**Kick-off: folding survey quadcopter**

Survey offices, quarries and farm advisers order their mapping aircraft from dealers' catalogues, and one person carries it to the site and flies it. They ask us for an electric quadcopter with a stabilised zoom camera that packs small and is soon in the air. We plan to build 400 a year.

**Flight.** Take-off mass is 4.2 kg with camera and battery. It should fly for 40 minutes, drawing 420 W in the hover. Customers' chargers are for 22.2 V lithium packs, so we stay with that voltage. In place of the camera it must carry other payloads of up to 1.1 kg, and then still have thrust of 1.4 times its weight.

**Camera.** 10x optical zoom. With the aircraft leaning by up to 12° it must look anywhere from 30° above the horizon to straight down, and 130° to either side of the nose, with a steady, level picture.

**Size.** The aircraft flies from a pad 1.1 m square, and everything on it, spinning propellers included, stays within the pad's edges. Packed, it goes into a case of 450 × 450 × 360 mm inside, with nothing taken off but straps allowed. Unfolding, changing the battery and changing the payload are done by hand, without tools.

**Handling.** People will lean on it: 80 N pressed down on one rotor's mounting must do no harm. Nor must a hard landing that puts 150 N on one side of the undercarriage.

**Surroundings.** Outdoors, from -10 to 50 °C, on grass and gravel. A passing shower on the way home must not bring it down.

Processes and suppliers are open. Please bring a layout, the load cases, and a frank list of what is missed or still to be tested.

The designer's answer:

## What 40 minutes and a leaning hand ask

At 4.2 kg each rotor hovers with 4.2 × 9.81 / 4 = 10.3 N. I size each for 21 N, or 84 N in all. The flight takes 420 W × 0.67 h = 281 Wh. Six 14 Ah cells hold 22.2 × 14 = 311 Wh, so 90% of the pack is used.

Three loads size the frame: 21 N upward at a rotor, 80 N downward there, and 150 N upward on one skid.

## Span, fold and stance

| Choice | Taken | Also weighed | Why it loses |
|---|---|---|---|
| Propellers | 457.5 mm, motors 680 mm apart on the diagonal | 533 mm, which fills the pad | Its 239 mm arm folds to 16 mm below the skids. Legs that restore today's 37 mm clearance make it 378 mm tall, over the case's 360 |
| Fold | Down, about a level pin | Sideways, along the flank | A flank's two pins are 247 mm apart, but each arm with its pod is 212 mm long, so the arms would have to stack |
| Battery | Under the belly, sliding out aft | Under the canopy | Every change would open the canopy, and the power leads would lie near the compass |
| Undercarriage | Two splayed legs from the body | A leg under each pod | Folded, legs of some 240 mm would point inward, past the centre 156 mm from the pins |
| Camera drive | Three direct-drive motors | Geared servos | Gear backlash shows at 10x zoom |

## A hinge that thrust closes

The fold pin lies 12 mm below the arm tube's axis. Thrust, 21 N × 186 mm = 3.9 N·m, therefore presses the socket's end face onto the clevis and leaves the lock unloaded.

A leaning hand does load it. The bolt's nose enters the socket by 3.1 mm, centred 5.45 mm from the pin, so it sees 80 × 186 / 5.45 = 2.7 kN. The knuckle's rounded corner leaves about 4 × 2.2 mm of contact, at some 300 MPa. Hence a hardened bolt and a 7075-T6 socket.

The nose tapers by 8° and wedges the arm onto its stop, with 0.8 mm of travel left for wear. The spring resists the thumb with about 4 to 6 N.

The carbon tube, 18 × 16 mm, has a section modulus of 215 mm³. The hand bends it with 80 × 155 / 215 = 58 MPa.

Each rotor is canted by 2° about its arm, so that side thrust adds to yaw control. Neighbours mirror each other. A dowel in one of two holes sets the hand, so one socket serves all four corners.

## Rotors without gears

With 80% of 105 W reaching the shaft at 3,500 rpm, hovering takes 84 / 366 = 0.23 N·m. At 5,000 rpm that grows to 0.47 N·m. A bought 4110 outrunner with its own bearings gives 0.4 N·m rated and 0.7 N·m peak.

A blade of about 16 g, centred 115 mm out, pulls 0.016 × 0.115 × 524² ≈ 500 N. Its root has some 35 mm², which makes 14 MPa. The blades swing on steel bushes, so that the screws clamp the bushes and not the blades.

## Keeping the picture still

I allow 0.45 kg for the gimbal. Four silicone balls of 0.9 N/mm carry it at (1/2π)√(3,600 / 0.45) ≈ 14 Hz, well below the rotors' 58 Hz. Two pins catch it if the rubber tears.

Pan, roll and tilt each have a 2804 motor of 0.05 N·m rated. Even the whole 0.45 kg held 5 mm off an axis asks only 0.022 N·m. The tilt motor's opposite side runs in a 6800 bearing that floats on its trunnion, so that only the motor locates the camera.

The gimbal slides onto a railed shoe and is held by two thumb screws. Ten spring contacts connect it as it comes home. Other payloads use the same shoe.

## Current, looms and heat

Hovering takes 420 / 22.2 = 19 A. Each speed controller limits its motor to 25 A, so the pack's plug and protection module are rated at 120 A. Guide pins gather the plug, and rails carry the pack.

Arm leads run inside the tubes and slide in an open channel past the hinge, from a loop in the tub with 28 mm of slack. Gimbal looms pass through the hollow motor shafts. A 40 mm fan blows onto the radio. The ball's aluminium rear shell cools the video encoder.

## Making 400 a year

| Pieces | Material | Process | What it asks of the shape |
|---|---|---|---|
| Tub, battery bay, pod covers, blades | PA6-GF30 | Injection moulding | Draft; blade edges 0.85 mm blunt, so that they fill |
| Canopy, dome, front ball shell | ASA | Injection moulding | One slide, for the canopy's nose window |
| Battery case and lid | PC-ABS V0 | Injection moulding, welded | A tongue round the joint |
| Deck | Phenolic laminate, 2 mm | Routing | A flat outline |
| Clevises, pods, caps, hubs, leg mounts, gimbal links | 6061-T6 | Milling | Inside corners with a cutter's radius |
| Arm sockets | 7075-T6 | Milling | Lock holes drilled at 8° |
| Leg tees, trunnion, latch housing | 6061-T6 | Turning | Round bodies; holes and slots follow |
| Lock bolts | Stainless 420 | Turning, hardening, grinding | A plain cylinder and cone |
| Hub plates, damper plate, gimbal covers | 5052-H32 | Laser cutting | No bends |
| Arm, leg and skid tubes | Carbon fibre | Bought cut to length | Notches and cross holes in arm and leg tubes |

## Building and opening it

The tub takes its inserts, leg mounts, shoe, plug, boards and latch first. The hinges follow, then the finished arms, and the deck ties the clevises together. Canopy, bay, legs, gimbal and battery come next, and the propellers last.

Four screws from below free the canopy. The GNSS lead has a loop, so that it can be unplugged as the canopy lifts. An arm leaves its socket after two clamp screws, once canopy and deck are off, its leads are unplugged and their split grommet is prised out.

## Against the brief

| Target | Verdict |
|---|---|
| 4.2 kg | **Missed**: my tally is 4.31 kg, still to be weighed: 4.21 kg of pieces, and 0.1 kg that I allow for cables and the components on the boards. The cells hold 270 Wh/kg and weigh 311 / 270 = 1.15 kg; ordinary ones would weigh 1.53 kg and make 4.7 kg in all. The lighter cells cost more, and must prove 100 A at -10 °C |
| 40 min at 420 W | **Missed**: 420 × (4.31 / 4.2)^1.5 ≈ 437 W, so 90% of the pack lasts about 38 min, to be tested in flight; ordinary cells would give about 34 |
| 22.2 V | Met: six cells |
| 1.4 times the weight with 1.1 kg | To be tested: 84 N / (4.96 kg × 9.81) = 1.7 by calculation |
| 1.1 m pad | Met: 938 mm over the propellers |
| Case | Met: 371 mm over the skids, about 380 long, 325 high, blades folded |
| No tools | Met: thumb knobs for arms and battery, thumb screws for the payload |
| 10x zoom | Met: bought camera block |
| Camera angles | **Missed** in part: the drives reach 45° up and 115° down from the airframe, 150° to each side, but legs, skids or propellers stand in part of the view |
| Steady picture | To be tested |
| 80 N on a rotor | **Missed** with the battery out, otherwise to be tested: hand and weight bear 80 × 240 / (80 + 41) = 159 mm fore or aft. Skids of 280 mm would reach only 138 mm and let the aircraft tip, so they are 350 mm long and reach 173 mm. Trials must show whether that, and the 175 mm at which they stand to each side, still suffice when foam and legs give. Without the battery, some 1.3 kg lighter, it is 80 × 240 / (80 + 30) = 175 mm and the aircraft tips, so the skids must be longer and stand wider; the arm sees 2,700 × 2.5 / 9.6 = 700 MPa in the bolt's nose, 300 MPa in its hole, 58 MPa in the tube; clevis and clamps aren't worked out |
| 150 N on a skid | To be tested: on one end sleeve, 139 mm from the leg, it puts 150 × 131 / 58 = 340 MPa into the skid tube, about 150 MPa into the leg tube and up to 640 N on a mount screw |
| -10 to 50 °C, shower, grass and gravel | To be tested: the canopy has a gasket and the pods have drains, but the tub has open air slots, which need baffles if spray reaches the boards. The heat of cells, radio and speed controllers at 50 °C, and the charge that the cells give at -10 °C, aren't worked out. The camera clears the ground by 137 - 40 = 97 mm; landings on grass and gravel must be tried |

The weak spots are choices of mine, and stay open:

- A carbon deck and carbon blades would be the next way to save mass, and must come if the scales show over 4.2 kg, as the tally expects.
- The blade tips pass the canopy by only about 9 mm, an estimate to be tested under load.
- Pictures taken upward show the propellers, at 30° even zoomed in, and pictures toward the side and rear, from about 70° off the nose, show the skids and legs. Does the buyer accept that, or is a clear view worth retracting legs, another place for the camera and more mass?
- Folded blades need a strap. Four of hook-and-loop tape, not in the model yet, are to come in the case, one to tie each pair of blades to its arm.
- The arms have no fuses, because a blown one would bring the aircraft down as surely as the fault. In flight the pack opens only on a short of 300 A, so whether an arm's 1.5 mm² leads can overheat below that must be worked out before release.
- A 1.1 kg payload moves the centre of mass forward by about 12 mm, so the front rotors work harder. Balanced thrust is then 84 × 240 / (240 + 12) = 80 N, by calculation 1.6 times the weight.

## Carbon parts and a clear view

The model that follows has neither. The carbon parts need their thickness and lay-up worked out, and whether they save the 0.11 kg too much, and hold up its release if the scales show over 4.2 kg; the view waits for the buyer's answer.

design.py (build123d, millimetres) builds the pieces and their assembly, and ends with product, the parts list, where each made piece names the folder of its shop programs. Its other words: bodies: what moves as one, the first standing still; joins: how the copies of a body hold; joints: a tree, each at 0 in the pose drawn; stops: copies that meet at the end of a range; springs: their two ends; cables: drawn only; order: each copy with the way it comes from, and how far; show: about six seconds of the product at work; yearly: how many are made in a year; spec: the ratings, loads, sizes and flows of such a product; drives: what moves each axis; tools: tool points with their payload; balances: it walks, flies, swims or balances. Part 1 of 4:

FILE: design.py
"""Folding survey quadcopter with a three-axis ball camera. The nose points to -y, the aircraft's left to +x."""

import functools
import math

from build123d import *


# ---------------------------------------------------------------- layout
DIAGONAL, PROPELLER = 680, 457.5
ROTOR_XY = DIAGONAL / 2 / math.sqrt(2)
ARM_Z, ARM_ANGLE, ARM_REACH = 261, 39, 186  # tube axis; heading from the x axis; fold pin to motor
PIN_DROP = 12  # the fold pin lies below the tube, so that thrust closes the hinge
CANT = 2  # about the arm, set by a dowel in its socket; mirrored between neighbours, so that the side thrusts cancel
CORNERS = {"front left": (1, -1), "rear left": (1, 1), "rear right": (-1, 1), "front right": (-1, -1)}
BLADE_ANGLES = (91, 91, 90, 89)  # where each propeller stands, from its arm
PITCH, RUN_OUT, POINT = {2: 0.4, 2.5: 0.45, 3: 0.5}, 1.2, 140  # threads; drilled past a blind thread; drill point
FREE = {2: 2.3, 2.5: 2.8, 3: 3.4}  # clearance holes
PILOT, INSERT_D, LEAD = 1.8, 4, 0.3  # for tapping screws 2.2; for M3 inserts; lead-in chamfers
DRAFT, CABLE_BEND = 1, 3.5  # degrees; cable diameters

# ---------------------------------------------------------------- body
TUB_Z, TUB_H, FLOOR = 242, 27, 2
TUB_X, TUB_Y, TUB_WALL, TUB_LEDGE = 79, 126, 2.2, 3
FRONT_WALL_X, SIDE_WALL_Y = 74, 90
RIB_PITCH, RIB_W, COVE = 18, 1.6, 1  # the cove rounds the foot of each wall
BULKHEAD_Y, BULKHEAD_T = 13, 2.6  # two cross ribs of full height carry the legs, and part cool air from warm
NOTCH_X, NOTCH_W, NOTCH_DEPTH = (-56, 0, 56), 14, 3.5  # where the harness crosses them
# air comes in under the power board, rises through the deck, and is blown down onto the radio and out beside the bay
AIR_SLOT, INLETS = (17, 2.5), [(s * x, -68) for s in (1, -1) for x in range(15, 41, 5)]
OUTLETS = [(s * 65, y) for s in (1, -1) for y in (44, 48.5, 53, 71, 75.5, 80)]
FAN_W, FAN_H, FAN_D, FAN_BOLTS = 40, 10, 38, [(s * 16, t * 16) for s in (1, -1) for t in (1, -1)]  # 40 mm fan, holes 32
LEG_BOLTS = [(x, y) for x in (-8.5, 6.5) for y in (-BULKHEAD_Y, BULKHEAD_Y)]
BAY_BOLTS = [(s * 55, y) for s in (1, -1) for y in (-26, 36, 90)]
CANOPY_BOLTS = [(s * 64, t * 62) for s in (1, -1) for t in (1, -1)]
POST_FLOOR, BOSS_H, BOARD_POST_H = 3, 9, 8
ROD_AT, ROD_D, ROD_L = (63, -42), 13, 117
DECK_T, GASKET_GAP = 2, 1
DECK_Z = TUB_Z + TUB_H
DECK_WINDOW, DECK_WAYS, DECK_WAY_D = (48, -104, -32), [(52, 24), (-52, 24)], 12  # over the plugs: half width, from, to
RIM_Z, SKIN = DECK_Z + DECK_T + GASKET_GAP, 1.8
# a quarter of the canopy's outline: front edge, the two corners over an arm, waist; and the radius at each
RIM, RIM_RADII = [(58, 136), (89.5, 142.5), (112, 114.5), (88, 95)], (60, 8, 7, 25)
RIM_ROWS = [(0, 0), (3, 0.2), (5.2, 0.9), (6.7, 2.3), (7.6, 4.2)]  # height, inset
RIM_ROOM_ROWS = [(0, 1.8), (2.8, 2), (4.3, 2.5), (5.3, 3.4), (5.9, 4.7)]
SHOULDER, SHOULDER_RADII, SHOULDER_H = [(30, 127), (58, 121), (67, 107), (61, 80)], (60, 10, 12, 40), 15
# contours of the spine: height, half width, nose, tail, and the lean of its flank from upright
SPINE = [(11, 58.5, -126, 125.5, 10), (19, 57, -121.5, 125, 12), (28, 55, -116.5, 124, 28),
         (35, 50, -106, 123, 62), (41, 39, -70, 120, 72), (44.5, 21, 30, 108, 82)]
SPINE_ENDS, SPINE_FULL = (0.22, 0.2), (2.8, 2.1)  # nose, tail: the tail is rounder, and clears the rear blades
NOSE_WINDOW = [(-46, 27), (46, 27), (48, 22), (33, 17), (-33, 17), (-48, 22)]
GATE_ROOM = 0.4  # the glue gap over the pane is wider by this, for the gate's scar
DOME_Y, DOME_D, DOME_H, COLLAR_D, COLLAR_H = 87, 57, 7, 55, 45.5
DOME_MOUTH, DOME_LIP, DOME_BOLT_R, DOME_BOLT_ANGLES = 26.5, 2, 19, (90, 210, 330)  # a square mouth and three screws: the compass fits one way

# ---------------------------------------------------------------- battery bay
BAY_X, BAY_FRONT, BAY_BACK, BAY_H, BAY_WALL, BAY_EDGE, EAR_T, RAIL_H = 50, -56, 127, 68, 2, 4, 2.5, 0.6
VENT_LEVELS, VENT_SPAN, VENT_H = (-33, -39, -45), (4, 40), 2.5
FLANK_RIBS, FLANK_RIB_FROM, FLANK_RIB_X, FLANK_RIB_DRAFT = [-62 + 5.5 * k for k in range(5)], -46, 51.5, 3  # lengthwise: their levels, start and crest
MOUTH_RIBS = (111, 120)  # upright, round the bay's mouth
BAY_FEET, BAY_FOOT = (-38, 48, 105), (22, 13, 4)  # they hang from each lower edge: long at the root and at the sole, and how far

# ---------------------------------------------------------------- battery
PACK_Z = TUB_Z - BAY_H + BAY_WALL + RAIL_H
PACK_X, PACK_FRONT, PACK_H, PACK_WALL, PACK_TONGUE, LID_H = 47.5, -42, 60.7, 1.6, 1.2, 4
TAB_HALF, TAB_L, TAB_T, TAB_BAR = 20, 26, 2.4, 6.5
CELL, CELL_Y = (86, 146, 9), 48
CELL_PAD, PAD_X = (8, 120, 10), 39  # along the lid's edges, so that it stays flat and the cells have 7.5 to swell
HOLD_DOWN, HOLD_DOWN_Y = (8, 80, 1), 10  # two strips under the tub press the pack onto its rails with 30 N
BREATHER_AT, BREATHER_D, KEYPAD, KEYPAD_Z, KEYPAD_WAY = (22, -24), 4, (40, 16, 0.8), 30, 4
SOCKET_W, SOCKET_H, SOCKET_L, PLUG_Y, PLUG_BOLT_X, LEAD_X = 26, 18, 10.5, -48, 14, 5.5
CONTACT_BLADE, GUIDE_X, GUIDE_D, GUIDE_L = (1.2, 6, 10), 10.2, 3, 9  # the guide pins enter first, and gather 0.8
LATCH_Y, LATCH_D, LATCH_SPIGOT, LATCH_H, LATCH_HOLE = 118.6, 10, 8, 31.5, 5.4

# ---------------------------------------------------------------- arm fold, about the pin
CLEVIS_BACK, CLEVIS_END, CLEVIS_W, FORK_W, CLEVIS_LOW, CLEVIS_TOP = -38, 6, 28, 19, -5, 20
KNUCKLE, TAIL_W, TAIL_TOP, PIN_D = 7, 18, 19.5, 4
WASHER_D, WASHER_T, WASHER_SEAT, WAVE_T = 9, 0.8, 0.35, 0.5
CLEVIS_TOP_BOLTS = [(x, s * 11.75) for x in (-33.5, -3.5) for s in (1, -1)]
CLEVIS_FOOT_BOLTS = [(x, s * 10) for x in (-33.5, -12) for s in (1, -1)]
CLEVIS_WINDOWS, WINDOW_D = [(x, z) for x in (-25, -14) for z in (8, 15.5)], 6
WIRE_WAY_D, CHANNEL_W, CHANNEL_FLOOR, CHANNEL_END = 12, 17, 5, -10
BOLT_D, BOLT_L, BOLT_PLAY, BOLT_TRAVEL, KNOB_AT = 6, 19, 0.05, 3.8, 16
NOSE_D, NOSE_L, NOSE_TAPER, TAKE_UP = 4.6, 3.9, 8, 0.8  # the nose wedges the arm onto its stop, with travel to spare for wear
SPRING_D, SPRING_WIRE, SPRING_FITTED, SPRING_FREE, SPRING_COILS = 5.4, 0.5, 10, 15.5, 7
KNOB_D, KNOB_H, KNOB_NECK, KNOB_SHANK, KNOB_THREAD, RELIEF, KNOB_SLOT, DRIVER_SLOT = 9, 3, 4, 4.8, 5, 1.1, 4.2, (1, 1.2)
BOLT_SEAT = -KNUCKLE - TAKE_UP
KNOB_RUN = (BOLT_SEAT - KNOB_AT + (TAKE_UP - BOLT_TRAVEL) / 2, TAKE_UP + BOLT_TRAVEL)  # its middle, its length
SLEEVE_D, SLEEVE_FROM, SLEEVE_TO, TUBE_SEAT = 21, 7.5, 31, 10.5
LUG_W, LUG_R, LUG_SCREWS, LUG_Z, SLIT = 8.5, 3.3, (20.5, 27.5), -1.2, 1.5
SOCKET_SAW, MOUNT_SAW = (25, 21.5, -8), (36, 23.5, -86)  # slitting saw: diameter, and where its centre stops
TUBE_D, TUBE_BORE, TUBE_L, BOND, SLIP = 18, 16, 148, 0.1, 0.1
KEY_D, KEY_L, KEY_R, KEY_ANGLE, KEY_NOTCH = 2, 20, 7.9, 45, (2.05, 3.2)  # a dowel in a notch of each tube's end clocks it

# ---------------------------------------------------------------- pod and motor
POD_D, POD_H, POD_ROOM_D, POD_ROOF, POD_EDGE = 52, 16, 48, 2.5, 1
PLINTH_D, PLINTH_H, HEAD_SEAT = 40, 2, (6.2, 1.5)  # under the motor
NECK_TO, NECK_W, NECK_SCREW_X = -39, 25, -32
BLOCK_W, BLOCK_EDGE, BLOCK_ROOT, POD_MOUTH = 21, 2.5, -24.5, -50  # the square block that takes the tube
CLAMP_W, CLAMP_T, CLAMP_GAP, CAP_PLAY = 33, 5, 1, 0.3  # its ears, and the gap to its cap
CLAMP_SCREWS = [(-44.5, s * 13.2) for s in (1, -1)]
POD_SEAT = -ARM_REACH + TUBE_SEAT + TUBE_L
LOBE_R, LOBE_ANGLES, LOBE_D, ESC_TOP = 19, (55, 145, 270), 6, -1.2  # uneven, so that the cover fits one way
LENS_W, LENS_TOP, COVER_T, STUD_D, STUD_PITCH = 20, 3.5, 1.5, 6, 0.75
WHIP_D, WHIP_TIP, WHIP_L = 13, 6, 100
STUD_NUT_H = 3
WHIP_STUD = COVER_T + STUD_NUT_H  # it ends flush with its nut, clear of the speed controller
MOTOR_D, MOTOR_H, FOOT_D, FOOT_H, FOOT_BOLT_R = 47, 21, 35, 5, 12.5  # motor foot: four M3 on a circle of 25
FOOT_WINDOW = (10, 9)  # from, wide; each runs out through the rim
SCALLOP_D, SCALLOP_R, SCALLOP_DEPTH = 5, 24, 1  # six round the bell's edge
SPIGOT_D, SPIGOT_H, SPIGOT_SEAT, STEM_D, STATOR_D, STATOR_Z = 14, 1, 1.2, 15, 41, (6.5, 17.5)
AIR_GAP, BELL_FROM, BELL_UNDER, BELL_BOSS = 0.3, 6, 18, (18, 14)
BELL_WINDOW_R, BELL_WINDOW_D, SHAFT_D, SHAFT_L, HUB_BOLT_X = 16.5, 8, 4, 3, 6  # propeller seat: pilot 4, two M3 at 12

# ---------------------------------------------------------------- propeller
HUB_W, HUB_T, HUB_BOSS_D, HUB_GAP, HUB_PLATE_T, BLADE_PIVOT = 15, 6, 18, 4.8, 1.5, 20.5
HUB_WAIST, SEAT_D = (20, 14), 29  # the flanks spread at 45 degrees from the waist (middle, ends) to the seat on the bell
SEAT_REACH, SEAT_RISE, SEAT_SLOPE = 18, 4, 30  # from this radius the underside rises to the ends
BUSH_D, ROOT_T, ROOT_L, BLADE_FOLD = 4.2, 3.4, 11, 124
BLADE_LAND = 0.85  # blunt edges that the melt can fill
# blade sections: radius, leading edge, trailing edge, thickness, pitch angle (5.5 inch a turn: 11 N at 3,500 rpm, 22 N at 5,000)
BLADE = [(29, 7, -7, 3, 0), (42, 7.5, -8, 3.3, 3), (58, 11, -10.5, 3.4, 7), (78, 17, -13, 3.3, 9.5), (104, 21, -14.5, 3, 10), (130, 20, -15.5, 2.6, 9),
         (160, 16, -16, 2.3, 8), (190, 11, -15.5, 1.9, 7), (210, 7.5, -14.5, 1.6, 6.5), (221, 5, -13, 1.4, 6), (PROPELLER / 2, 3.5, -10.5, 1.3, 6)]
CAMBER, TIP_RAKE, RAKE_FROM = 0.045, 4, 160  # the square tip is cut back toward the trailing edge

# ---------------------------------------------------------------- landing gear
LEG_X, SPLAY, LEG_D, LEG_BORE, LEG_TUBE_L = 67, 25, 15, 13, 200
SKID_D, SKID_BORE, SKID_L, FOAM_D, FOAM_L, FOAM_RIBS, RING_D, RING_T = 10, 8, 350, 22, 68, 6, 19.6, 2
FOAM_BORE = SKID_D - 0.5
LEG_L = (TUB_Z - FOAM_D / 2) / math.cos(math.radians(SPLAY))
MOUNT_D, MOUNT_FOOT, MOUNT_SEAT, MOUNT_CUP, MOUNT_MOUTH = 18, (25, 34, 3), -42, -50, -90
MOUNT_WINDOWS = [[(-6, -4), (6, -9.5), (-6, -29)], [(6, -15.5), (-6, -35), (6, -35)]]
MOUNT_COLLAR_D, MOUNT_COLLAR_H, MOUNT_LUG = 24, 9, 19
MOUNT_COLLAR_TOP, MOUNT_SCREW = MOUNT_MOUTH + MOUNT_COLLAR_H, (MOUNT_LUG - LUG_R, MOUNT_MOUTH + MOUNT_COLLAR_H / 2)
RAIL_W, BRACE_T, MOUNT_CORNER = 7, 5, 1.6  # two rails and an outer brace run from the cup to the collar
BRACE = [(MOUNT_D / 2, -43), (21, -58), (13, MOUNT_COLLAR_TOP)]
BRACE_WINDOW = [(RAIL_W / 2, MOUNT_CUP), (11, MOUNT_CUP), (18, -58.5), (10, MOUNT_COLLAR_TOP), (RAIL_W / 2, MOUNT_COLLAR_TOP)]
TEE_TOP, TEE_LOW, TEE_NECK, TEE_BOLT_Z, TEE_BOLT_D = 36, -7.5, 16, 26, 2.6
TEE_SEAT = LEG_L + MOUNT_SEAT - LEG_TUBE_L

# ---------------------------------------------------------------- gimbal, from the middle of the ball
BALL_AT, BALL_D, BALL_WALL, BALL_SIDE_D, LAP = (0, -123, 137), 66, 1.9, 36, 1.2
BARREL_D, BARREL_END, BEZEL_D, BEZEL_Y, GLASS_D, GLASS_T = 42, -35, 52, -23, 35, 1.5
BALL_STEPS = [(18.5, 26.9), (25.5, 20.4)]  # two seams round each side: from the middle, radius
SHELL_BOLT_Z, SHELL_SEAT, SHELL_BOSS_D, EAR_W, EAR_HALF = 24, 3.6, 8, 7, 2
TERRACES, TERRACE_WALL, ENCODER = (6, 11, 15, 19, 22, 25, 27), 1.4, (22, 22, 4)  # depths of the rear shell's milled inside
GM_D, GM_H, GM_BORE, GM_STATOR_R, GM_ROTOR_R, GM_SEAT = 35, 13, 6.5, 8, 6, 2  # 2804 motor: M2 on 16 and 12
PILOT_D, PILOT_L, ROTOR_RECESS = 8, 4, 3  # a bush centres each face of each motor, and lines the looms' way
CRADLE_X, CRADLE_Y, CRADLE_Z, CRADLE_WINDOW = (-14.5, 16), 12, 15, (-12.3, 14, -13, 13.3)
IDLER_D, IDLER_BORE, IDLER_W, IDLER_X, ZOOM, ZOOM_BOLT_X = 19, 10, 5, -21.5, (24, 26), 8  # 6800 bearing
IDLER_BOSS_D, IDLER_FLOAT, LOOM_NOTCH = 23, 0.5, (3.2, 7, 7)  # the notch: wide, high, and where it ends
TILT_RANGE, TILT_STOP_R, TILT_STOP_L, TILT_LUG_W = (-45, 115), 14, 10, 4  # two dowels meet a lug on the cradle
YOKE_IN, YOKE_OUT, YOKE_FRONT, YOKE_BACK, YOKE_H, YOKE_EYE, YOKE_BEND = 29, 36, 35, 39, 13, 26, (8, 14)
HEAD_ROOM_D, GROOVE, YOKE_COVER_BOLTS, YOKE_COVER_END = 21, (3, 2.5), [(19, -4), (19, 4)], 24
LINK_W, LINK_WAY, LINK_COVER_T, LINK_BOLT_X, POST_T = 18, 5, 1, 5.8, 8
POST_Y = YOKE_BACK + GM_H
PAN_ARM_Z, PAN_ARM_T, PAN_CUP_D, PAN_CUP_H, PAN_CUP_FLOOR = 50, 12, 42, 15, 5
LUG_H, PAN_LUG_W, PAN_STOP_D, PAN_STOP_Y = 2.5, 13, 3.6, 19.7  # lugs stop the pan at 155 each way
ROLL_STOPS, ROLL_STOP_L = [(s * LINK_BOLT_X, 19.3) for s in (1, -1)], 24  # two dowels stop the roll at 48 each way
PAN_COVER_BOLTS = [(0, -14), (LINK_BOLT_X, 30), (-LINK_BOLT_X, 30)]
POST_COVER_BOLTS = [(0, -14), (LINK_BOLT_X, 36), (-LINK_BOLT_X, 36)]
BASE_Z, BASE_W, BASE_BACK, BASE_H, BASE_WALL, BASE_LEDGE = PAN_ARM_Z + PAN_CUP_FLOOR + GM_H, 35, 55, 12, 1.5, 5.4
BASE_BOLTS, BASE_BOARD_BOLTS = [(0, -14), (13.5, 51), (-13.5, 51)], [(12, 12), (-12, 38)]
PLATE_T, DAMPER_H, DAMPER_D, DAMPER_WALL, DAMPER_NECK, DAMPER_RIM, DAMPER_BORE = 2, 11, 12, 0.7, 6, 9, 3.2
PLUG_WINDOW = (18, 5.5)  # the upright plug of the gimbal board is 6.3 high, and stands through the lid
DAMPERS = [(s * 22.5, y) for y in (1, 33) for s in (1, -1)]
SLIDE_Z = BASE_Z + BASE_H + PLATE_T + DAMPER_H
SHOE_Y, SHOE_NECK, SHOE_RAIL, SHOE_RAIL_T, SHOE_LEAD, SLIDE_PLAY = (-5, 39), 9, 12, 3, 1, 0.1
SHOE_H = TUB_Z - BALL_AT[2] - SLIDE_Z - PLATE_T - SLIDE_PLAY
SHOE_BOLTS, CONTACT_BOLTS = [(s * 5.5, y) for s in (1, -1) for y in (9, 30)], [(s * 5.5, 5.5) for s in (1, -1)]
CONTACT_W, CONTACT_T, CONTACT_LOW, CONTACT_GAP = 16, 5, -5, 0.7  # pins and pads meet end on, as the slide comes home
SLIDE_BACK, CONTACT_Y = SHOE_Y[1] - CONTACT_GAP, SHOE_Y[1] + CONTACT_T / 2
SLIDE_X, HOOK_Y, HOOK_H, FLANGE_T, FLANGE_H, THUMB_X, THUMB_Z = 15, (6, 38), 7.2, 5, 11.5, 5.5, 7.5

# ---------------------------------------------------------------- boards
BOARD_T = 1.6
POWER_AT, POWER_SIZE, POWER_BOLTS = (0, -64), (80, 84), [(s * 36, t * 38) for s in (1, -1) for t in (1, -1)]
RADIO_AT, RADIO_SIZE, SHIELD, RADIO_BOLTS = (0, 62), (60, 50, 6), 22, [(s * 26.5, t * 21.5) for s in (1, -1) for t in (1, -1)]
PILOT_SIZE, PILOT_BOLTS, MOUNT_H = 54, [(s * 22.5, t * 22.5) for s in (1, -1) for t in (1, -1)], 10  # holes 45
ESC_D, ESC_FLAT, GNSS_D, GIMBAL_BOARD, COAX_WAY, LOOM_WAY = 45, -19, 50, (31, -9.5, 46), 3, 6.5
# where the wires are soldered and the plugs stand, on each board
WIRE_HOLE = {1: 1.75, 1.5: 2.15, 6: 4.4}  # by the wire's section
BATTERY_PADS = [(s * LEAD_X, PLUG_Y - POWER_AT[1]) for s in (1, -1)]
ARM_PLUGS = {name: (sx * 25.5, 25, -90 * sx) if sy > 0 else (sx * 26, 3, 180) for name, (sx, sy) in CORNERS.items()}  # XT30PW: x, y, turn
XT30_PINS, XT30_PEGS = [(2.5, 0), (-2.5, 0)], [(5.5, 5), (-5.5, 5)]  # plus, minus
POWER_PLUGS = {"pilot": (-10, 36), "radio": (4, 36), "fan": (-22, 36), "payload": (14, -34)}
PILOT_PLUGS = {"power": (-8, -24), "gimbal": (8, -24), "radio": (-8, 24), "gnss": (8, 24), "battery": (-15, -3),
               **{name: (sx * 24, sy * 8) for name, (sx, sy) in CORNERS.items()}}
ESC_PADS, ESC_PLUG, PHASE_PADS = [(-8.5, 3.2), (-8.5, -3.2)], (-15.6, 0), [(16.5, y) for y in (-6.2, 0, 6.2)]
GNSS_PLUG, GIMBAL_PLUGS = (0, -12), {"pan": (-10.5, -1.2), "roll": (10.5, -1.2), "tilt": (-8.2, 11.5), "camera": (2.9, 11.5), "aircraft": (0, 42.5)}

UP, DOWN, EAST, WEST, AFT, FORE = (0, 0, 1), (0, 0, -1), (1, 0, 0), (-1, 0, 0), (0, 1, 0), (0, -1, 0)
CUT = Mode.SUBTRACT


# ================================================================ features
def polar(r, angles):
    return [(r * math.cos(math.radians(a)), r * math.sin(math.radians(a))) for a in angles]


def square(r):
    """Four bolts on a circle, on the diagonals."""
    return polar(r, (45, 135, 225, 315))


def level(points, z, x0=0, y0=0):
    return [(x0 + x, y0 + y, z) for x, y in points]


def heading(sx, sy):
    return math.degrees(math.atan2(sy * math.sin(math.radians(ARM_ANGLE)), sx * math.cos(math.radians(ARM_ANGLE))))


ARMS = [Pos(sx * ROTOR_XY, sy * ROTOR_XY, ARM_Z) * Rot(0, 0, heading(sx, sy)) for sx, sy in CORNERS.values()]
FOLDS = [arm * Pos(-ARM_REACH, 0, -PIN_DROP) for arm in ARMS]


def at_corners(points):
    """Where points of a clevis fall in the plan of the body."""
    return [tuple((fold * Pos(x, y)).position)[:2] for fold in FOLDS for x, y in points]


def spun(profile):
    return Solid.revolve(Face(Wire.make_polygon([(r, 0, z) for r, z in profile])), 360, Axis.Z)


def turned(profile, mode=Mode.ADD):
    """Revolves (radius, height) points about z."""
    with BuildSketch(Plane.XZ) as section:
        Polygon(*profile, align=None)
    revolve(section.sketch, Axis.Z, mode=mode)


def slab(x0, x1, y0, y1, z0, z1, r=0, taper=0, mode=Mode.ADD):
    """A block from z0 to z1, with round upright corners and draft."""
    with BuildSketch(Plane.XY.offset(z0)) as plan:
        with Locations(((x0 + x1) / 2, (y0 + y1) / 2)):
            RectangleRounded(abs(x1 - x0), abs(y1 - y0), r) if r else Rectangle(abs(x1 - x0), abs(y1 - y0))
    extrude(plan.sketch, z1 - z0, taper=taper, mode=mode)


def pattern(shape, points, along, mode):
    with Locations(*[Plane(p, z_dir=along).location for p in points]):
        add(shape, mode=mode)


def bosses(points, along, d, length, draft=0, mode=Mode.ADD):
    pattern(spun([(0, 0), (d / 2, 0), (d / 2 - length * math.tan(math.radians(draft)), length), (0, length)]), points, along, mode)


def drill_tip(d):
    return d / 2 / math.tan(math.radians(POINT / 2))


def holes(points, along, d, depth, lead=0):
    mouth = [(d / 2 + lead, 0), (d / 2, lead)] if lead else [(d / 2, 0)]
    pattern(spun([(0, 0), *mouth, (d / 2, depth), (0, depth)]), points, along, CUT)


def pilots(points, along, depth):
    """Drafted core holes for tapping screws."""
    bosses(points, along, PILOT + 0.1, depth, 0.6, CUT)


def tapped(points, along, m, depth):
    """Blind threads, with the tap drill's run-out and point."""
    core, end = m - PITCH[m], depth + RUN_OUT
    pattern(spun([(0, 0), (m / 2, 0), (m / 2, depth), (core / 2, depth), (core / 2, end), (0, end + drill_tip(core))]), points, along, CUT)


def ring(outer, bore, z0, z1):
    turned([(bore / 2, z0), (outer / 2, z0), (outer / 2, z1), (bore / 2, z1)])


def keyhole(d, width, length, r=3.2):
    """A round end with a straight limb along +y, blended."""
    with BuildSketch() as outline:
        Circle(d / 2)
        Rectangle(width, length, align=(Align.CENTER, Align.MIN))
        fillet([v for v in outline.vertices() if abs(abs(v.X) - width / 2) < 1e-6 and v.Y < length - 1], r)
    return outline.sketch


def side(y):
    """The plane across y, with x and z as its own axes; it faces -y."""
    return Plane.XZ.offset(-y)


# ================================================================ canopy
DOME_BOLTS = polar(DOME_BOLT_R, DOME_BOLT_ANGLES)


def star(quarter, radii, z, inset=0):
    """The four-cornered outline of the body at height z, from one quarter of it."""
    half = [Vector(x, y, z) for x, y in quarter] + [Vector(x, -y, z) for x, y in quarter[::-1]]
    points, rounds = half + [Vector(-p.X, p.Y, z) for p in half[::-1]], (*radii, *radii[::-1]) * 2
    arcs = []
    for a, b, c, r in zip(points[-1:] + points[:-1], points, points[1:] + points[:1], rounds):
        u, v = (b - a).normalized(), (c - b).normalized()
        m, n = Vector(u.Y, -u.X), Vector(v.Y, -v.X)
        corner = b + (m + n) * (inset / (1 + m.dot(n)))
        reach = (r + math.copysign(inset, u.cross(v).Z)) * math.tan(math.radians(u.get_angle(v)) / 2)
        arcs.append((corner - u * reach, u, corner + v * reach))
    edges = [e for arc, after in zip(arcs, arcs[1:] + arcs[:1]) for e in (Edge.make_tangent_arc(*arc), Edge.make_line(arc[2], after[0]))]
    return Face(Wire(edges[::-1]))


def contour(z, half, nose, tail, lean, wall=0):
    """One contour of the spine: straight flanks between a blunt nose and tail."""
    inset, drop = wall * math.cos(math.radians(lean)), wall * math.sin(math.radians(lean))
    front, back = ([(math.sin(t) ** (2 / full), 1 - math.cos(t) ** (2 / full)) for t in map(math.radians, (0, 8, 24, 45, 66, 82))] for full in SPINE_FULL)
    flank = [SPINE_ENDS[0] + (1 - sum(SPINE_ENDS)) * k / 5 for k in range(6)]
    right = [(x, y * SPINE_ENDS[0]) for x, y in front] + [(1, y) for y in flank] + [(x, 1 - y * SPINE_ENDS[1]) for x, y in back[::-1]]
    unit = right[::-1] + [(-x, y) for x, y in right[1:-1]]
    run = [0]
    for a, b in zip(unit, unit[1:] + unit[:1]):
        run.append(run[-1] + math.hypot((b[0] - a[0]) * SPINE[0][1], (b[1] - a[1]) * (SPINE[0][3] - SPINE[0][2])))
    points = [Vector(x * (half - inset), nose + inset + y * (tail - nose - 2 * inset), z - drop) for x, y in unit]
    return Face(Wire([Edge.make_spline(points, periodic=True, parameters=run)]))


def crown(count=9):
    """The spine above its crease: contours along a smooth curve that the rows guide."""
    rows, n = SPINE[2:], len(SPINE) - 3
    weights = [[math.comb(n, i) * t ** i * (1 - t) ** (n - i) for i in range(n + 1)] for t in (k / (count - 1) for k in range(count))]
    return [[sum(w * row[j] for w, row in zip(ws, rows)) for j in range(5)] for ws in weights]


def spine_foot(part, z):
    """Where the spine stands on the shoulder."""
    return part.faces().filter_by(Plane.XY).filter_by_position(Axis.Z, z - 0.01, z + 0.01)[0].inner_wires()[0].edges()


@functools.cache
def canopy_skin():
    with BuildPart() as skin:
        loft([star(RIM, RIM_RADII, *row) for row in RIM_ROWS])
        loft([star(RIM, RIM_RADII, *RIM_ROWS[-1]), star(SHOULDER, SHOULDER_RADII, SHOULDER_H)])
        loft([contour(*row) for row in SPINE[:3]])
        fillet(spine_foot(skin, SHOULDER_H), COVE)
        loft([contour(*row) for row in crown()])
        bosses([(0, DOME_Y, COLLAR_H - 10)], UP, COLLAR_D + 0.7, 10, 2)
    return skin.part


@functools.cache
def canopy_room():
    """What the canopy covers, less its four screw bosses"""
    with BuildPart() as room:
        loft([star(RIM, RIM_RADII, *row) for row in RIM_ROOM_ROWS])
        loft([star(RIM, RIM_RADII, *RIM_ROOM_ROWS[-1]), star(SHOULDER, SHOULDER_RADII, SHOULDER_H - SKIN, 0.5)])
        loft([contour(*row, SKIN) for row in SPINE[:3]])
        fillet(spine_foot(room, SHOULDER_H - SKIN), COVE + SKIN)
        loft([contour(*row, SKIN) for row in crown()])
        bosses([(0, DOME_Y, COLLAR_H - 12)], UP, COLLAR_D - 2 * SKIN + 0.7, 12 - DOME_LIP, 2)
        slab(-DOME_MOUTH / 2, DOME_MOUTH / 2, DOME_Y - DOME_MOUTH / 2, DOME_Y + DOME_MOUTH / 2, COLLAR_H - DOME_LIP, COLLAR_H, r=2.5)
        bosses(level(DOME_BOLTS, COLLAR_H - DOME_LIP, 0, DOME_Y), UP, 2.4, DOME_LIP)
        pattern(canopy_boss(), level(CANOPY_BOLTS, 0), UP, CUT)
    return room.part


def canopy_boss():
    return spun([(INSERT_D / 2, -GASKET_GAP), (3.7, -GASKET_GAP), (3.9, SHOULDER_H), (0, SHOULDER_H), (0, 11.5), (INSERT_D / 2 - 0.1, 11.5), (INSERT_D / 2, 4)])


def nose_plug(play=0.0):
    """The tapered opening of the nose window; the pane seats on the taper."""
    outline = Wire.make_polygon([(x, z) for x, z in NOSE_WINDOW])
    outline = outline.fillet_2d(2.5, outline.vertices())
    return Solid.make_loft([side(y) * outline.offset_2d(grow - play) for y, grow in ((-135, 0.7), (-90, -0.9))], True)


def make_canopy():
    with BuildPart() as canopy:
        add(canopy_skin())
        add(canopy_room(), mode=CUT)
        pattern(spun([(INSERT_D / 2, 0), (3.7, 0), (3.7125, GASKET_GAP), (INSERT_D / 2, GASKET_GAP)]), level(CANOPY_BOLTS, -GASKET_GAP), UP, Mode.ADD)
        add(nose_plug(), mode=CUT)
        for s in (1, -1):  # pry notches at the waist; blind, to leave the gasket its land
            slab(s * (RIM[3][0] - 0.8), s * (RIM[3][0] + 1), -1.7, 1.7, -1, 2.5, taper=4, mode=CUT)
    return canopy.part


def make_nose_window():
    with BuildPart() as pane:
        add(nose_plug(0.15))
        add(Pos(0, 0, -GATE_ROOM) * nose_plug(0.15), mode=Mode.INTERSECT)
        add(canopy_skin(), mode=Mode.INTERSECT)
        add(canopy_room(), mode=CUT)
    return pane.part


def make_dome():
    """Its three screws clamp the receiver's board under the canopy's collar, and its rim is bedded in silicone."""
    with BuildPart() as dome:
        bosses([(0, 0, 0)], UP, DOME_D, DOME_H, 3)
        fillet(dome.edges().sort_by(Axis.Z)[-1], 3)
        with BuildPart(mode=CUT) as room:
            bosses([(0, 0, 0)], UP, DOME_D - 2 * SKIN, DOME_H - SKIN, 3)
            fillet(room.edges().sort_by(Axis.Z)[-1], 3 - SKIN)
        bosses(level(DOME_BOLTS, DOME_H - SKIN), DOWN, 4.8, DOME_H - SKIN, DRAFT)
        pilots(level(DOME_BOLTS, 0), UP, DOME_H - SKIN)
    return dome.part


def make_gasket():
    """Self-adhesive foam tape, squeezed by a third"""
    with BuildPart() as gasket:
        extrude(star(RIM, RIM_RADII, 0, 0.1), 1.5 * GASKET_GAP, dir=UP)
        extrude(star(RIM, RIM_RADII, 0, 2.1), 1.5 * GASKET_GAP, dir=UP, mode=CUT)
    return gasket.part


# ================================================================ tub, deck and bay
LEG_INSERTS = [(s * (LEG_X + x), y) for s in (1, -1) for x, y in LEG_BOLTS]
SHOE_HOLES = [(x, BALL_AT[1] + y) for x, y in SHOE_BOLTS]
PLUG_HOLES = [(s * PLUG_BOLT_X, PLUG_Y) for s in (1, -1)]
ROD_HOLES = [(s * ROD_AT[0], ROD_AT[1]) for s in (1, -1)]
BOARD_POSTS = [(at[0] + x, at[1] + y) for at, bolts in ((POWER_AT, POWER_BOLTS), (RADIO_AT, RADIO_BOLTS)) for x, y in bolts]


def make_tub():
    wall_h = TUB_H - FLOOR
    with BuildPart() as tub:
        with BuildSketch():  # floor, with a tongue under each clevis
            RectangleRounded(2 * (FRONT_WALL_X + 1), 2 * (TUB_Y + TUB_LEDGE), 1)
            Rectangle(2 * TUB_X, 2 * (SIDE_WALL_Y + 4))
            for sx, sy in CORNERS.values():
                with Locations(Pos(sx * ROTOR_XY, sy * ROTOR_XY) * Rot(0, 0, heading(sx, sy)) * Pos(-ARM_REACH - KNUCKLE - 0.3, 0)):
                    Rectangle(-CLEVIS_BACK, CLEVIS_W, align=(Align.MAX, Align.CENTER))
        extrude(amount=FLOOR)
        for s in (1, -1):
            slab(-FRONT_WALL_X, FRONT_WALL_X, s * (TUB_Y - TUB_WALL), s * TUB_Y, FLOOR, TUB_H, taper=0.6)
            slab(s * (TUB_X - TUB_WALL), s * TUB_X, -SIDE_WALL_Y, SIDE_WALL_Y, FLOOR, TUB_H, taper=0.6)
            slab(-TUB_X + 1, TUB_X - 1, s * BULKHEAD_Y - BULKHEAD_T / 2, s * BULKHEAD_Y + BULKHEAD_T / 2, FLOOR, TUB_H, taper=0.6)
        inner = tub.edges().filter_by(lambda e: abs(e.center().X) < TUB_X - 1 and e.length > 20)
        feet = inner.filter_by_position(Axis.Z, FLOOR, FLOOR).filter_by(lambda e: abs(e.center().Y) < TUB_Y + 1 and (e % 0).X * (e % 0).Y == 0)
        corners = inner.filter_by_position(Axis.Z, FLOOR + 1, TUB_H - 1).filter_by_position(Axis.Y, -2 * BULKHEAD_Y, 2 * BULKHEAD_Y)
        fillet(feet.filter_by(lambda e: e.length > 100 or abs(e.center().Y) < SIDE_WALL_Y) + corners, COVE)
        for s in (1, -1):
            for x in (k * RIB_PITCH for k in (-4, -3, -2, -1, 1, 2, 3, 4)):
                slab(x - RIB_W / 2, x + RIB_W / 2, s * (TUB_Y - 1), s * (TUB_Y + TUB_LEDGE), FLOOR, TUB_H - 1, taper=0.6)
            for y in (-72, 72):  # floor ribs
                slab(s * 44 - 0.8, s * 44 + 0.8, math.copysign(BULKHEAD_Y, y), y + math.copysign(14, y), FLOOR, FLOOR + 5, taper=DRAFT)
        with BuildSketch(side(0)):  # the harness crosses the bulkheads
            with Locations(*[(x, TUB_H - NOTCH_DEPTH) for x in NOTCH_X]):
                Polygon((-NOTCH_W / 2, 0), (NOTCH_W / 2, 0), (NOTCH_W / 2 + 6, NOTCH_DEPTH), (-NOTCH_W / 2 - 6, NOTCH_DEPTH), align=None)
        extrude(amount=BULKHEAD_Y + 2, both=True, mode=CUT)
        with BuildSketch(side(TUB_Y + 1)):  # notch for the battery latch's knob
            sill = TAKE_UP + KNOB_AT - KNOB_NECK
            Polygon((-2.4, sill), (2.4, sill), (3.3, TUB_H), (-3.3, TUB_H), align=None)
        extrude(amount=TUB_WALL + 2, mode=CUT)
        bosses(level(LEG_INSERTS + BAY_BOLTS, FLOOR), UP, 8, BOSS_H - FLOOR, DRAFT)
        holes(level(LEG_INSERTS + BAY_BOLTS, 0), UP, INSERT_D, BOSS_H - FLOOR)
        bosses(level(CANOPY_BOLTS, FLOOR), UP, 11, wall_h, 0.6)
        bosses(level(CANOPY_BOLTS, 0), UP, 7.2, TUB_H - POST_FLOOR, 0.6, CUT)
        holes(level(CANOPY_BOLTS, TUB_H), DOWN, FREE[3], POST_FLOOR)
        bosses(level(BOARD_POSTS, FLOOR), UP, 5, BOARD_POST_H - FLOOR, DRAFT)
        pilots(level(BOARD_POSTS, BOARD_POST_H), DOWN, BOARD_POST_H - FLOOR)
        holes(level(at_corners(CLEVIS_FOOT_BOLTS) + SHOE_HOLES + PLUG_HOLES, 0), UP, FREE[2.5], FLOOR)
        holes(level(ROD_HOLES, 0), UP, STUD_D + 0.3, FLOOR)
        holes([(0, LATCH_Y, 0)], UP, LATCH_SPIGOT + 0.1, FLOOR)
        with BuildSketch():  # slots that pass the arm locks' knobs, wire ways, and vents
            for corner, at in zip(CORNERS.values(), at_corners([(KNOB_RUN[0], 0)])):
                with Locations(at):
                    SlotCenterToCenter(KNOB_RUN[1], KNOB_D + 0.8, rotation=heading(*corner))
            with Locations((0, BALL_AT[1] + CONTACT_Y)):
                SlotOverall(13, 6)
            with Locations((0, PLUG_Y)):
                SlotCenterToCenter(2 * LEAD_X, 7)
            with Locations(*INLETS):
                SlotOverall(*AIR_SLOT, rotation=90)
            with Locations(*OUTLETS):
                SlotOverall(*AIR_SLOT)
        extrude(amount=FLOOR, mode=CUT)
    return tub.part


def make_deck():
    with BuildPart() as deck:
        extrude(star(RIM, RIM_RADII, 0, 0.1), DECK_T, dir=UP)
        slab(-DECK_WINDOW[0], *DECK_WINDOW, 0, DECK_T, r=8, mode=CUT)
        holes(level(DECK_WAYS, 0), UP, DECK_WAY_D, DECK_T)
        holes(level([RADIO_AT], 0), UP, FAN_D - 2, DECK_T)
        holes(level(at_corners(CLEVIS_TOP_BOLTS) + PILOT_BOLTS, 0), UP, FREE[2.5], DECK_T)
        holes(level(CANOPY_BOLTS, 0) + level(FAN_BOLTS, 0, *RADIO_AT), UP, FREE[3], DECK_T)
        holes([(0, LATCH_Y, 0)], UP, LATCH_SPIGOT + 0.2, DECK_T)
    return deck.part


def trough(half, front, back, top, depth, corner, edge):
    """A drafted box that hangs from its top, with round corners and bottom edges."""
    with BuildPart() as box:
        slab(-half, half, front, back, top, top - depth, r=corner, taper=DRAFT)
        fillet(box.edges().group_by(Axis.Z)[0], edge)
    return box.part


@functools.cache
def bay_skin():
    outside = trough(BAY_X, BAY_FRONT, BAY_BACK + 12, 0, BAY_H, 7, BAY_EDGE)
    with BuildPart() as skin:
        add(outside)
        split(bisect_by=Plane((0, BAY_BACK, 0), z_dir=(0, -1, math.tan(math.radians(3)))))
        for x, y in BAY_BOLTS:  # ears
            slab(math.copysign(BAY_X - 1.5, x), math.copysign(abs(x) + 4.5, x), y - 5, y + 5, -EAR_T, 0, r=1)
        for s in (1, -1):
            with BuildSketch(Plane.YZ.offset(s * (BAY_X - BAY_WALL))):  # ribs
                with Locations(*[(MOUTH_RIBS[-1], z) for z in FLANK_RIBS]):
                    Rectangle(MOUTH_RIBS[-1] - FLANK_RIB_FROM, RIB_W, align=(Align.MAX, Align.CENTER))
                with Locations(*[(y, FLANK_RIBS[0] - RIB_W / 2) for y in MOUTH_RIBS]):
                    Rectangle(RIB_W, RIB_W / 2 - FLANK_RIBS[0] - EAR_T, align=(Align.CENTER, Align.MIN))
            extrude(amount=FLANK_RIB_X - BAY_X + BAY_WALL, dir=(s, 0, 0), taper=FLANK_RIB_DRAFT)
            for y in BAY_FEET:
                for z, long, thick in ((1 - BAY_EDGE, BAY_FOOT[0], BAY_WALL), (BAY_FOOT[2], BAY_FOOT[1], BAY_WALL - 0.4)):
                    with BuildSketch(Plane.XY.offset(-BAY_H - z)):
                        with Locations((s * (BAY_X - 2.5), y)):
                            Rectangle(thick, long)
                loft()
    return skin.part


@functools.cache
def bay_room():
    inside = trough(BAY_X - BAY_WALL, BAY_FRONT + BAY_WALL, BAY_BACK + 12, 0, BAY_H - BAY_WALL, 5, 2)
    with BuildPart() as room:
        add(inside)
        for s in (1, -1):  # rails
            slab(s * 28, s * 31, BAY_FRONT + 8, BAY_BACK - 6, BAY_WALL - BAY_H, BAY_WALL - BAY_H + RAIL_H, mode=CUT)
    return room.part


def bay_vents():
    with BuildPart() as vents:
        with BuildSketch(side(BAY_FRONT + BAY_WALL + 2)):
            with Locations(*[(s * sum(VENT_SPAN) / 2, z) for s in (1, -1) for z in VENT_LEVELS]):
                SlotOverall(VENT_SPAN[1] - VENT_SPAN[0], VENT_H)
        extrude(amount=8)
    return vents.part


def make_bay():
    with BuildPart() as bay:
        add(bay_skin())
        add(bay_room(), mode=CUT)
        add(bay_vents(), mode=CUT)
        holes(level(BAY_BOLTS, 0), DOWN, FREE[3], EAR_T)
    return bay.part


# ================================================================ battery
def pack_skin():
    return trough(PACK_X, PACK_FRONT, BAY_BACK, PACK_H, PACK_H, 5, 2.6)


def pack_plan(inset, z0, z1, mode=Mode.ADD):
    slab(inset - PACK_X, PACK_X - inset, PACK_FRONT + inset, BAY_BACK - inset, z0, z1, r=5 - inset, mode=mode)


def make_battery_case(drilled=True):
    with BuildPart() as case:
        add(pack_skin())
        add(trough(PACK_X - PACK_WALL, PACK_FRONT + PACK_WALL, BAY_BACK - PACK_WALL, PACK_H, PACK_H - PACK_WALL, 3.4, 1), mode=CUT)
        with BuildSketch(side(PACK_FRONT + 3)):  # notch for the socket
            half = SOCKET_W / 2
            Polygon((-half, PACK_H - SOCKET_H), (half, PACK_H - SOCKET_H), (half + 1, PACK_H), (-half - 1, PACK_H), align=None)
        extrude(amount=4, mode=CUT)
        slab(-TAB_HALF, TAB_HALF, BAY_BACK - 1, BAY_BACK + TAB_L, PACK_H - TAB_T, PACK_H, r=0.5)  # pull tab, on two gussets
        slab(TAB_BAR - TAB_HALF, TAB_HALF - TAB_BAR, BAY_BACK + 1.5, BAY_BACK + TAB_L - TAB_BAR, PACK_H - TAB_T, PACK_H, r=3, mode=CUT)
        for s in (1, -1):
            with BuildSketch(Plane((s * (TAB_HALF - TAB_BAR / 2), BAY_BACK - 1, PACK_H - TAB_T), x_dir=AFT, z_dir=EAST)):
                Polygon((0, 0), (0, -12), (TAB_L - 2, 0), align=None)
            extrude(amount=0.7, both=True)
        pack_plan(PACK_WALL / 2, PACK_H - PACK_TONGUE - 0.1, PACK_H, CUT)  # rebate for the lid
        if drilled:  # for the keypad's tail
            holes([(0, BAY_BACK, KEYPAD_Z)], FORE, KEYPAD_WAY, 4)
    return case.part


def make_battery_lid():
    """Its front slopes, to lift the latch bolt as the pack goes in."""
    with BuildPart() as lid:
        for wall, mode in ((0, Mode.ADD), (PACK_WALL, CUT)):
            for z, inset, ramp in ((0, wall, 0), (1 - wall / 2, wall + 0.05, wall / 2), (LID_H - wall, wall + 0.5, 6 - wall / 2)):
                with BuildSketch(Plane.XY.offset(z)):
                    with Locations((0, (PACK_FRONT + ramp + BAY_BACK) / 2)):
                        RectangleRounded(2 * (PACK_X - inset), BAY_BACK - PACK_FRONT - ramp - 2 * inset, 5 - wall)
            loft(ruled=True, mode=mode)
        pack_plan(PACK_WALL / 2 + 0.03, 0, -PACK_TONGUE)  # the tongue of the weld, broken at the socket
        pack_plan(PACK_WALL, 0, -PACK_TONGUE, CUT)
        slab(-SOCKET_W / 2 - 1.5, SOCKET_W / 2 + 1.5, PACK_FRONT, PACK_FRONT + 3, 0, -PACK_TONGUE, mode=CUT)
        bosses([(0, LATCH_Y, LID_H - PACK_WALL)], DOWN, LATCH_HOLE + 2 * PACK_WALL, LID_H - PACK_WALL)
        holes([(0, LATCH_Y, LID_H)], DOWN, LATCH_HOLE, 2.8)
        holes(level([BREATHER_AT], LID_H), DOWN, BREATHER_D, PACK_WALL)
    return lid.part


def make_cell():
    with BuildPart() as cell:
        slab(-CELL[0] / 2, CELL[0] / 2, -CELL[1] / 2, CELL[1] / 2, 0, CELL[2], r=3)
        for s in (1, -1):  # tabs
            slab(s * 20, s * 36, -CELL[1] / 2 - 4, -CELL[1] / 2, CELL[2] / 2 - 0.2, CELL[2] / 2 + 0.2)
    return cell.part


def make_box(wide, long, high, r=1):
    with BuildPart() as box:
        slab(-wide / 2, wide / 2, -long / 2, long / 2, 0, high, r=r)
    return box.part


BLADES_Z = -9  # the contact blades, under the top of the socket


def make_battery_socket():
    """The blades float in sprung contacts; the guide pins' slots locate the pack sideways, and the rails in height."""
    thick, long, high = CONTACT_BLADE
    with BuildPart() as socket:
        with BuildSketch(side(SOCKET_L)):
            half = SOCKET_W / 2 - 0.05
            Polygon((-half, -SOCKET_H), (half, -SOCKET_H), (half + 1, 0), (-half - 1, 0), align=None)
        extrude(amount=SOCKET_L)
        slab(-SOCKET_W / 2 - 3, SOCKET_W / 2 + 3, 2.2, 7, -SOCKET_H - 2, 0)
        for x in (-LEAD_X, LEAD_X):
            slab(x - thick / 2 - 0.3, x + thick / 2 + 0.3, 0, long + 0.3, BLADES_Z - high / 2 - 0.8, BLADES_Z + high / 2 + 0.8, mode=CUT)
        with BuildSketch(side(GUIDE_L + 0.3)):
            with Locations((GUIDE_X, BLADES_Z), (-GUIDE_X, BLADES_Z)):
                SlotCenterToCenter(1.4, GUIDE_D + 0.1, rotation=90)
        extrude(amount=GUIDE_L + 0.3, mode=CUT)
    return socket.part


def make_battery_plug():
    """Three signal pins between the blades, not drawn, make in the last 0.5, when the latch has dropped"""
    (thick, long, high), r = CONTACT_BLADE, GUIDE_D / 2
    face, blades = PACK_FRONT - PLUG_Y, PACK_Z + PACK_H + BLADES_Z - TUB_Z
    with BuildPart() as plug:
        slab(-PLUG_BOLT_X - 4, PLUG_BOLT_X + 4, -5, face, -22, 0, r=1.5)
        for x in (-LEAD_X, LEAD_X):
            slab(x - thick / 2, x + thick / 2, face, face + long, blades - high / 2, blades + high / 2)
        guide = spun([(0, 0), (r, 0), (r, GUIDE_L - 2.5), (r - 0.8, GUIDE_L), (0, GUIDE_L)])
        pattern(guide, [(s * GUIDE_X, face, blades) for s in (1, -1)], AFT, Mode.ADD)
        holes([(s * PLUG_BOLT_X, 0, 0) for s in (1, -1)], DOWN, 2.5, 8)
    return plug.part


BOLT_BORE = TAKE_UP + BOLT_L + SPRING_FITTED
LATCH_HOUSING = [(BOLT_D / 2 + LEAD, 0), (LATCH_SPIGOT / 2 - LEAD, 0), (LATCH_SPIGOT / 2, LEAD), (LATCH_SPIGOT / 2, FLOOR), (LATCH_D / 2, FLOOR),
                 (LATCH_D / 2, TUB_H - 0.1), (LATCH_SPIGOT / 2, TUB_H - 0.1), (LATCH_SPIGOT / 2, LATCH_H - LEAD), (LATCH_SPIGOT / 2 - LEAD, LATCH_H),
                 (0, LATCH_H), (0, BOLT_BORE), (BOLT_D / 2, BOLT_BORE), (BOLT_D / 2, LEAD)]


def make_latch_housing():
    with BuildPart() as housing:
        turned(LATCH_HOUSING)
        with BuildSketch(side(LATCH_D)):
            with Locations((0, TAKE_UP + KNOB_AT + BOLT_TRAVEL / 2)):
                SlotOverall(BOLT_TRAVEL + KNOB_NECK, KNOB_SLOT, rotation=90)
        extrude(amount=LATCH_D - 1, mode=CUT)
    return housing.part

# ================================================================ arm fold
def make_clevis():
    half = CLEVIS_W / 2
    with BuildPart() as clevis:
        with BuildSketch(side(0)) as cheek:
            Polygon((CLEVIS_BACK, CLEVIS_LOW), (-KNUCKLE, CLEVIS_LOW), (-KNUCKLE, -KNUCKLE), (CLEVIS_END, -KNUCKLE), (CLEVIS_END, CLEVIS_TOP),
                    (CLEVIS_BACK, CLEVIS_TOP), align=None)
        extrude(amount=half, both=True)
        slab(-KNUCKLE, CLEVIS_END, -FORK_W / 2, FORK_W / 2, -KNUCKLE, CLEVIS_TOP, mode=CUT)
        slab(CLEVIS_BACK - 6, CHANNEL_END, -CHANNEL_W / 2, CHANNEL_W / 2, CHANNEL_FLOOR, CLEVIS_TOP, r=3.5, mode=CUT)
        # the harness slides in an open gap, clear of the two lands that stop the arm
        slab(CHANNEL_END - 4, -KNUCKLE, -WIRE_WAY_D / 2, WIRE_WAY_D / 2, CHANNEL_FLOOR, CLEVIS_TOP, mode=CUT)
        holes([(x, -half, z) for x, z in CLEVIS_WINDOWS], AFT, WINDOW_D, CLEVIS_W)
        holes([(0, -half, 0)], AFT, PIN_D - 0.02, CLEVIS_W, LEAD)  # grips the dowel
        holes([(-KNUCKLE, 0, 0)], WEST, BOLT_D, BOLT_BORE, LEAD)
        with BuildSketch(Plane.XY.offset(CLEVIS_LOW)):  # the slot's ends stop the knob
            with Locations((KNOB_RUN[0], 0)):
                SlotOverall(KNOB_RUN[1] + KNOB_NECK, KNOB_SLOT)
        extrude(amount=-CLEVIS_LOW - 1, mode=CUT)
        tapped(level(CLEVIS_TOP_BOLTS, CLEVIS_TOP), DOWN, 2.5, 6.8)
        tapped(level(CLEVIS_FOOT_BOLTS, CLEVIS_LOW), UP, 2.5, 6.8)
    return clevis.part


def saw_cut(saw, start, width):
    """The slit that a saw leaves, coming in from start."""
    d, *end = saw
    with BuildSketch(side(0)) as cut:
        SlotCenterPoint(((start[0] + end[0]) / 2, (start[1] + end[1]) / 2), end, d)
    extrude(cut.sketch, width / 2, both=True, mode=CUT)


# each lock hole leans by the nose's taper, so that the nose bears along one wall and turns the arm onto its stop: open, folded
LEAN, SLOPE = polar(1, [NOSE_TAPER])[0], math.tan(math.radians(NOSE_TAPER))
LOCK_OFFSET, LOCK_DEPTH = NOSE_D / 2 * (1 / LEAN[0] - 1) + TAKE_UP * SLOPE, 4
LOCK_HOLES = [((-KNUCKLE, 0, LOCK_OFFSET), (LEAN[0], 0, LEAN[1])), ((LOCK_OFFSET, 0, -KNUCKLE), (LEAN[1], 0, LEAN[0]))]
# the dowel goes into one of two holes, by the rotor's hand, and so sets the cant
KEY_HOLES = {hand: (-KNUCKLE, y, PIN_DROP + z) for hand in (1, -1) for y, z in polar(KEY_R, [hand * (KEY_ANGLE + CANT) - 90])}
WASHER_SEATS = [((0, s * TAIL_W / 2, 0), (0, -s, 0)) for s in (1, -1)]


def make_arm_socket():
    keel = PIN_DROP - SLEEVE_D / 2 + 0.1
    with BuildPart() as socket:
        with BuildSketch(side(0)) as tail:  # its end face meets the clevis when open, its underside when folded
            with Locations((-KNUCKLE, -KNUCKLE)):
                Rectangle(SLEEVE_FROM + KNUCKLE, TAIL_TOP + KNUCKLE, align=Align.MIN)
            back = tail.vertices().group_by(Axis.X)[0].sort_by(Axis.Y)
            fillet(back[0], KNUCKLE + 1)
            fillet(tail.vertices().group_by(Axis.X)[0].sort_by(Axis.Y)[-1], KNUCKLE - 1)
        extrude(amount=TAIL_W / 2, both=True)
        with BuildPart():  # the sleeve, with its clamp lug
            extrude(Plane((SLEEVE_FROM, 0, PIN_DROP), x_dir=FORE, z_dir=EAST) * keyhole(SLEEVE_D, LUG_W, SLEEVE_D), SLEEVE_TO - SLEEVE_FROM)
            with BuildSketch(side(0)) as flank:
                front, low, top = LUG_SCREWS[0] - LUG_R, LUG_Z - LUG_R, PIN_DROP + SLEEVE_D
                Polygon((0, top), (0, low), (SLEEVE_FROM, low), (SLEEVE_FROM, keel), (front, keel), (front, low), (SLEEVE_TO, low), (SLEEVE_TO, top),
                        align=None)
                fillet(flank.vertices().group_by(Axis.Y)[0].sort_by(Axis.X)[2:], LUG_R)
                fillet([flank.vertices().sort_by_distance((x, keel))[0] for x in (SLEEVE_FROM, front)], 2.6)
            extrude(amount=SLEEVE_D, both=True, mode=Mode.INTERSECT)
        holes([(SLEEVE_TO, 0, PIN_DROP)], WEST, TUBE_D + SLIP, SLEEVE_TO - TUBE_SEAT, LEAD)
        holes([(TUBE_SEAT, 0, PIN_DROP)], WEST, WIRE_WAY_D, TUBE_SEAT + KNUCKLE)
        holes(KEY_HOLES.values(), EAST, KEY_D + 0.03, TUBE_SEAT + KNUCKLE)
        for at, along in WASHER_SEATS:
            holes([at], along, WASHER_D + 0.1, WASHER_SEAT)
        holes([(0, WASHER_SEAT - TAIL_W / 2, 0)], AFT, PIN_D + 0.03, TAIL_W, LEAD)
        for at, along in LOCK_HOLES:
            holes([Vector(at) - Vector(along)], along, NOSE_D, LOCK_DEPTH + 1)
        saw_cut(SOCKET_SAW, (SLEEVE_TO + 15, SOCKET_SAW[2]), SLIT)
        holes([(x, -LUG_W / 2, LUG_Z) for x in LUG_SCREWS], AFT, FREE[2.5], LUG_W / 2)
        holes([(x, LUG_W / 2, LUG_Z) for x in LUG_SCREWS], FORE, 2.5, LUG_W / 2)
    return socket.part


BOLT_R, TIP_R = (BOLT_D - BOLT_PLAY) / 2, NOSE_D / 2 - (NOSE_L - LEAD) * SLOPE
LOCK_BOLT = [(0, NOSE_L), (TIP_R - LEAD, NOSE_L), (TIP_R, NOSE_L - LEAD), (NOSE_D / 2, 0), (BOLT_R - LEAD, 0), (BOLT_R, -LEAD), (BOLT_R, LEAD - BOLT_L),
             (BOLT_R - LEAD, -BOLT_L), (0, -BOLT_L)]
KNOB = [(0, -KNOB_SHANK - KNOB_THREAD), (1.1, -KNOB_SHANK - KNOB_THREAD), (1.5, 0.4 - KNOB_SHANK - KNOB_THREAD), (1.5, -KNOB_SHANK - RELIEF),
        (1.15, -KNOB_SHANK - RELIEF), (1.15, -KNOB_SHANK), (KNOB_NECK / 2, -KNOB_SHANK), (KNOB_NECK / 2, 0),
        (KNOB_D / 2 - LEAD, 0), (KNOB_D / 2, LEAD), (KNOB_D / 2, KNOB_H - 0.5), (KNOB_D / 2 - 0.5, KNOB_H), (0, KNOB_H)]


def make_lock_bolt():
    """Locks an arm, open or folded, or the battery."""
    with BuildPart() as bolt:
        turned(LOCK_BOLT)
        holes([(0, -BOLT_D / 2, -KNOB_AT)], AFT, 3, BOLT_D)
    return bolt.part


def make_knob():
    """A knurled and slotted M3 screw with a plain shank."""
    with BuildPart() as knob:
        turned(KNOB)
        slab(-KNOB_D, KNOB_D, -DRIVER_SLOT[0] / 2, DRIVER_SLOT[0] / 2, KNOB_H - DRIVER_SLOT[1], KNOB_H, mode=CUT)
    return knob.part


def make_tube(outer, bore, length, cross=None, notches=()):
    """Also a spring, a washer or a bearing ring; cross: the height of a cross hole; notches: their angles, in the far end."""
    with BuildPart() as tube:
        ring(outer, bore, 0, length)
        if cross:
            holes([(0, -outer, cross)], AFT, 2.6, 2 * outer)
        for angle in notches:
            with BuildSketch(Plane.XY.offset(length)):
                Rectangle(outer, KEY_NOTCH[0], rotation=angle, align=(Align.MIN, Align.CENTER))
            extrude(amount=-KEY_NOTCH[1], mode=CUT)
    return tube.part


# ================================================================ pod
LOBES, FOOT_BOLTS = polar(LOBE_R, LOBE_ANGLES), square(FOOT_BOLT_R)
POD_TOP, POD_ROOM_TOP, PLINTH_TOP = POD_H / 2, POD_H / 2 - POD_ROOF, POD_H / 2 + PLINTH_H
PHASE_WAY, PHASE_D, GROMMET_L = (15, 8), 1.7, 3  # in the roof, on the outer side: radius, diameter
PHASE_LANES = [(0, y) for y in (-2.4, 0, 2.4)]
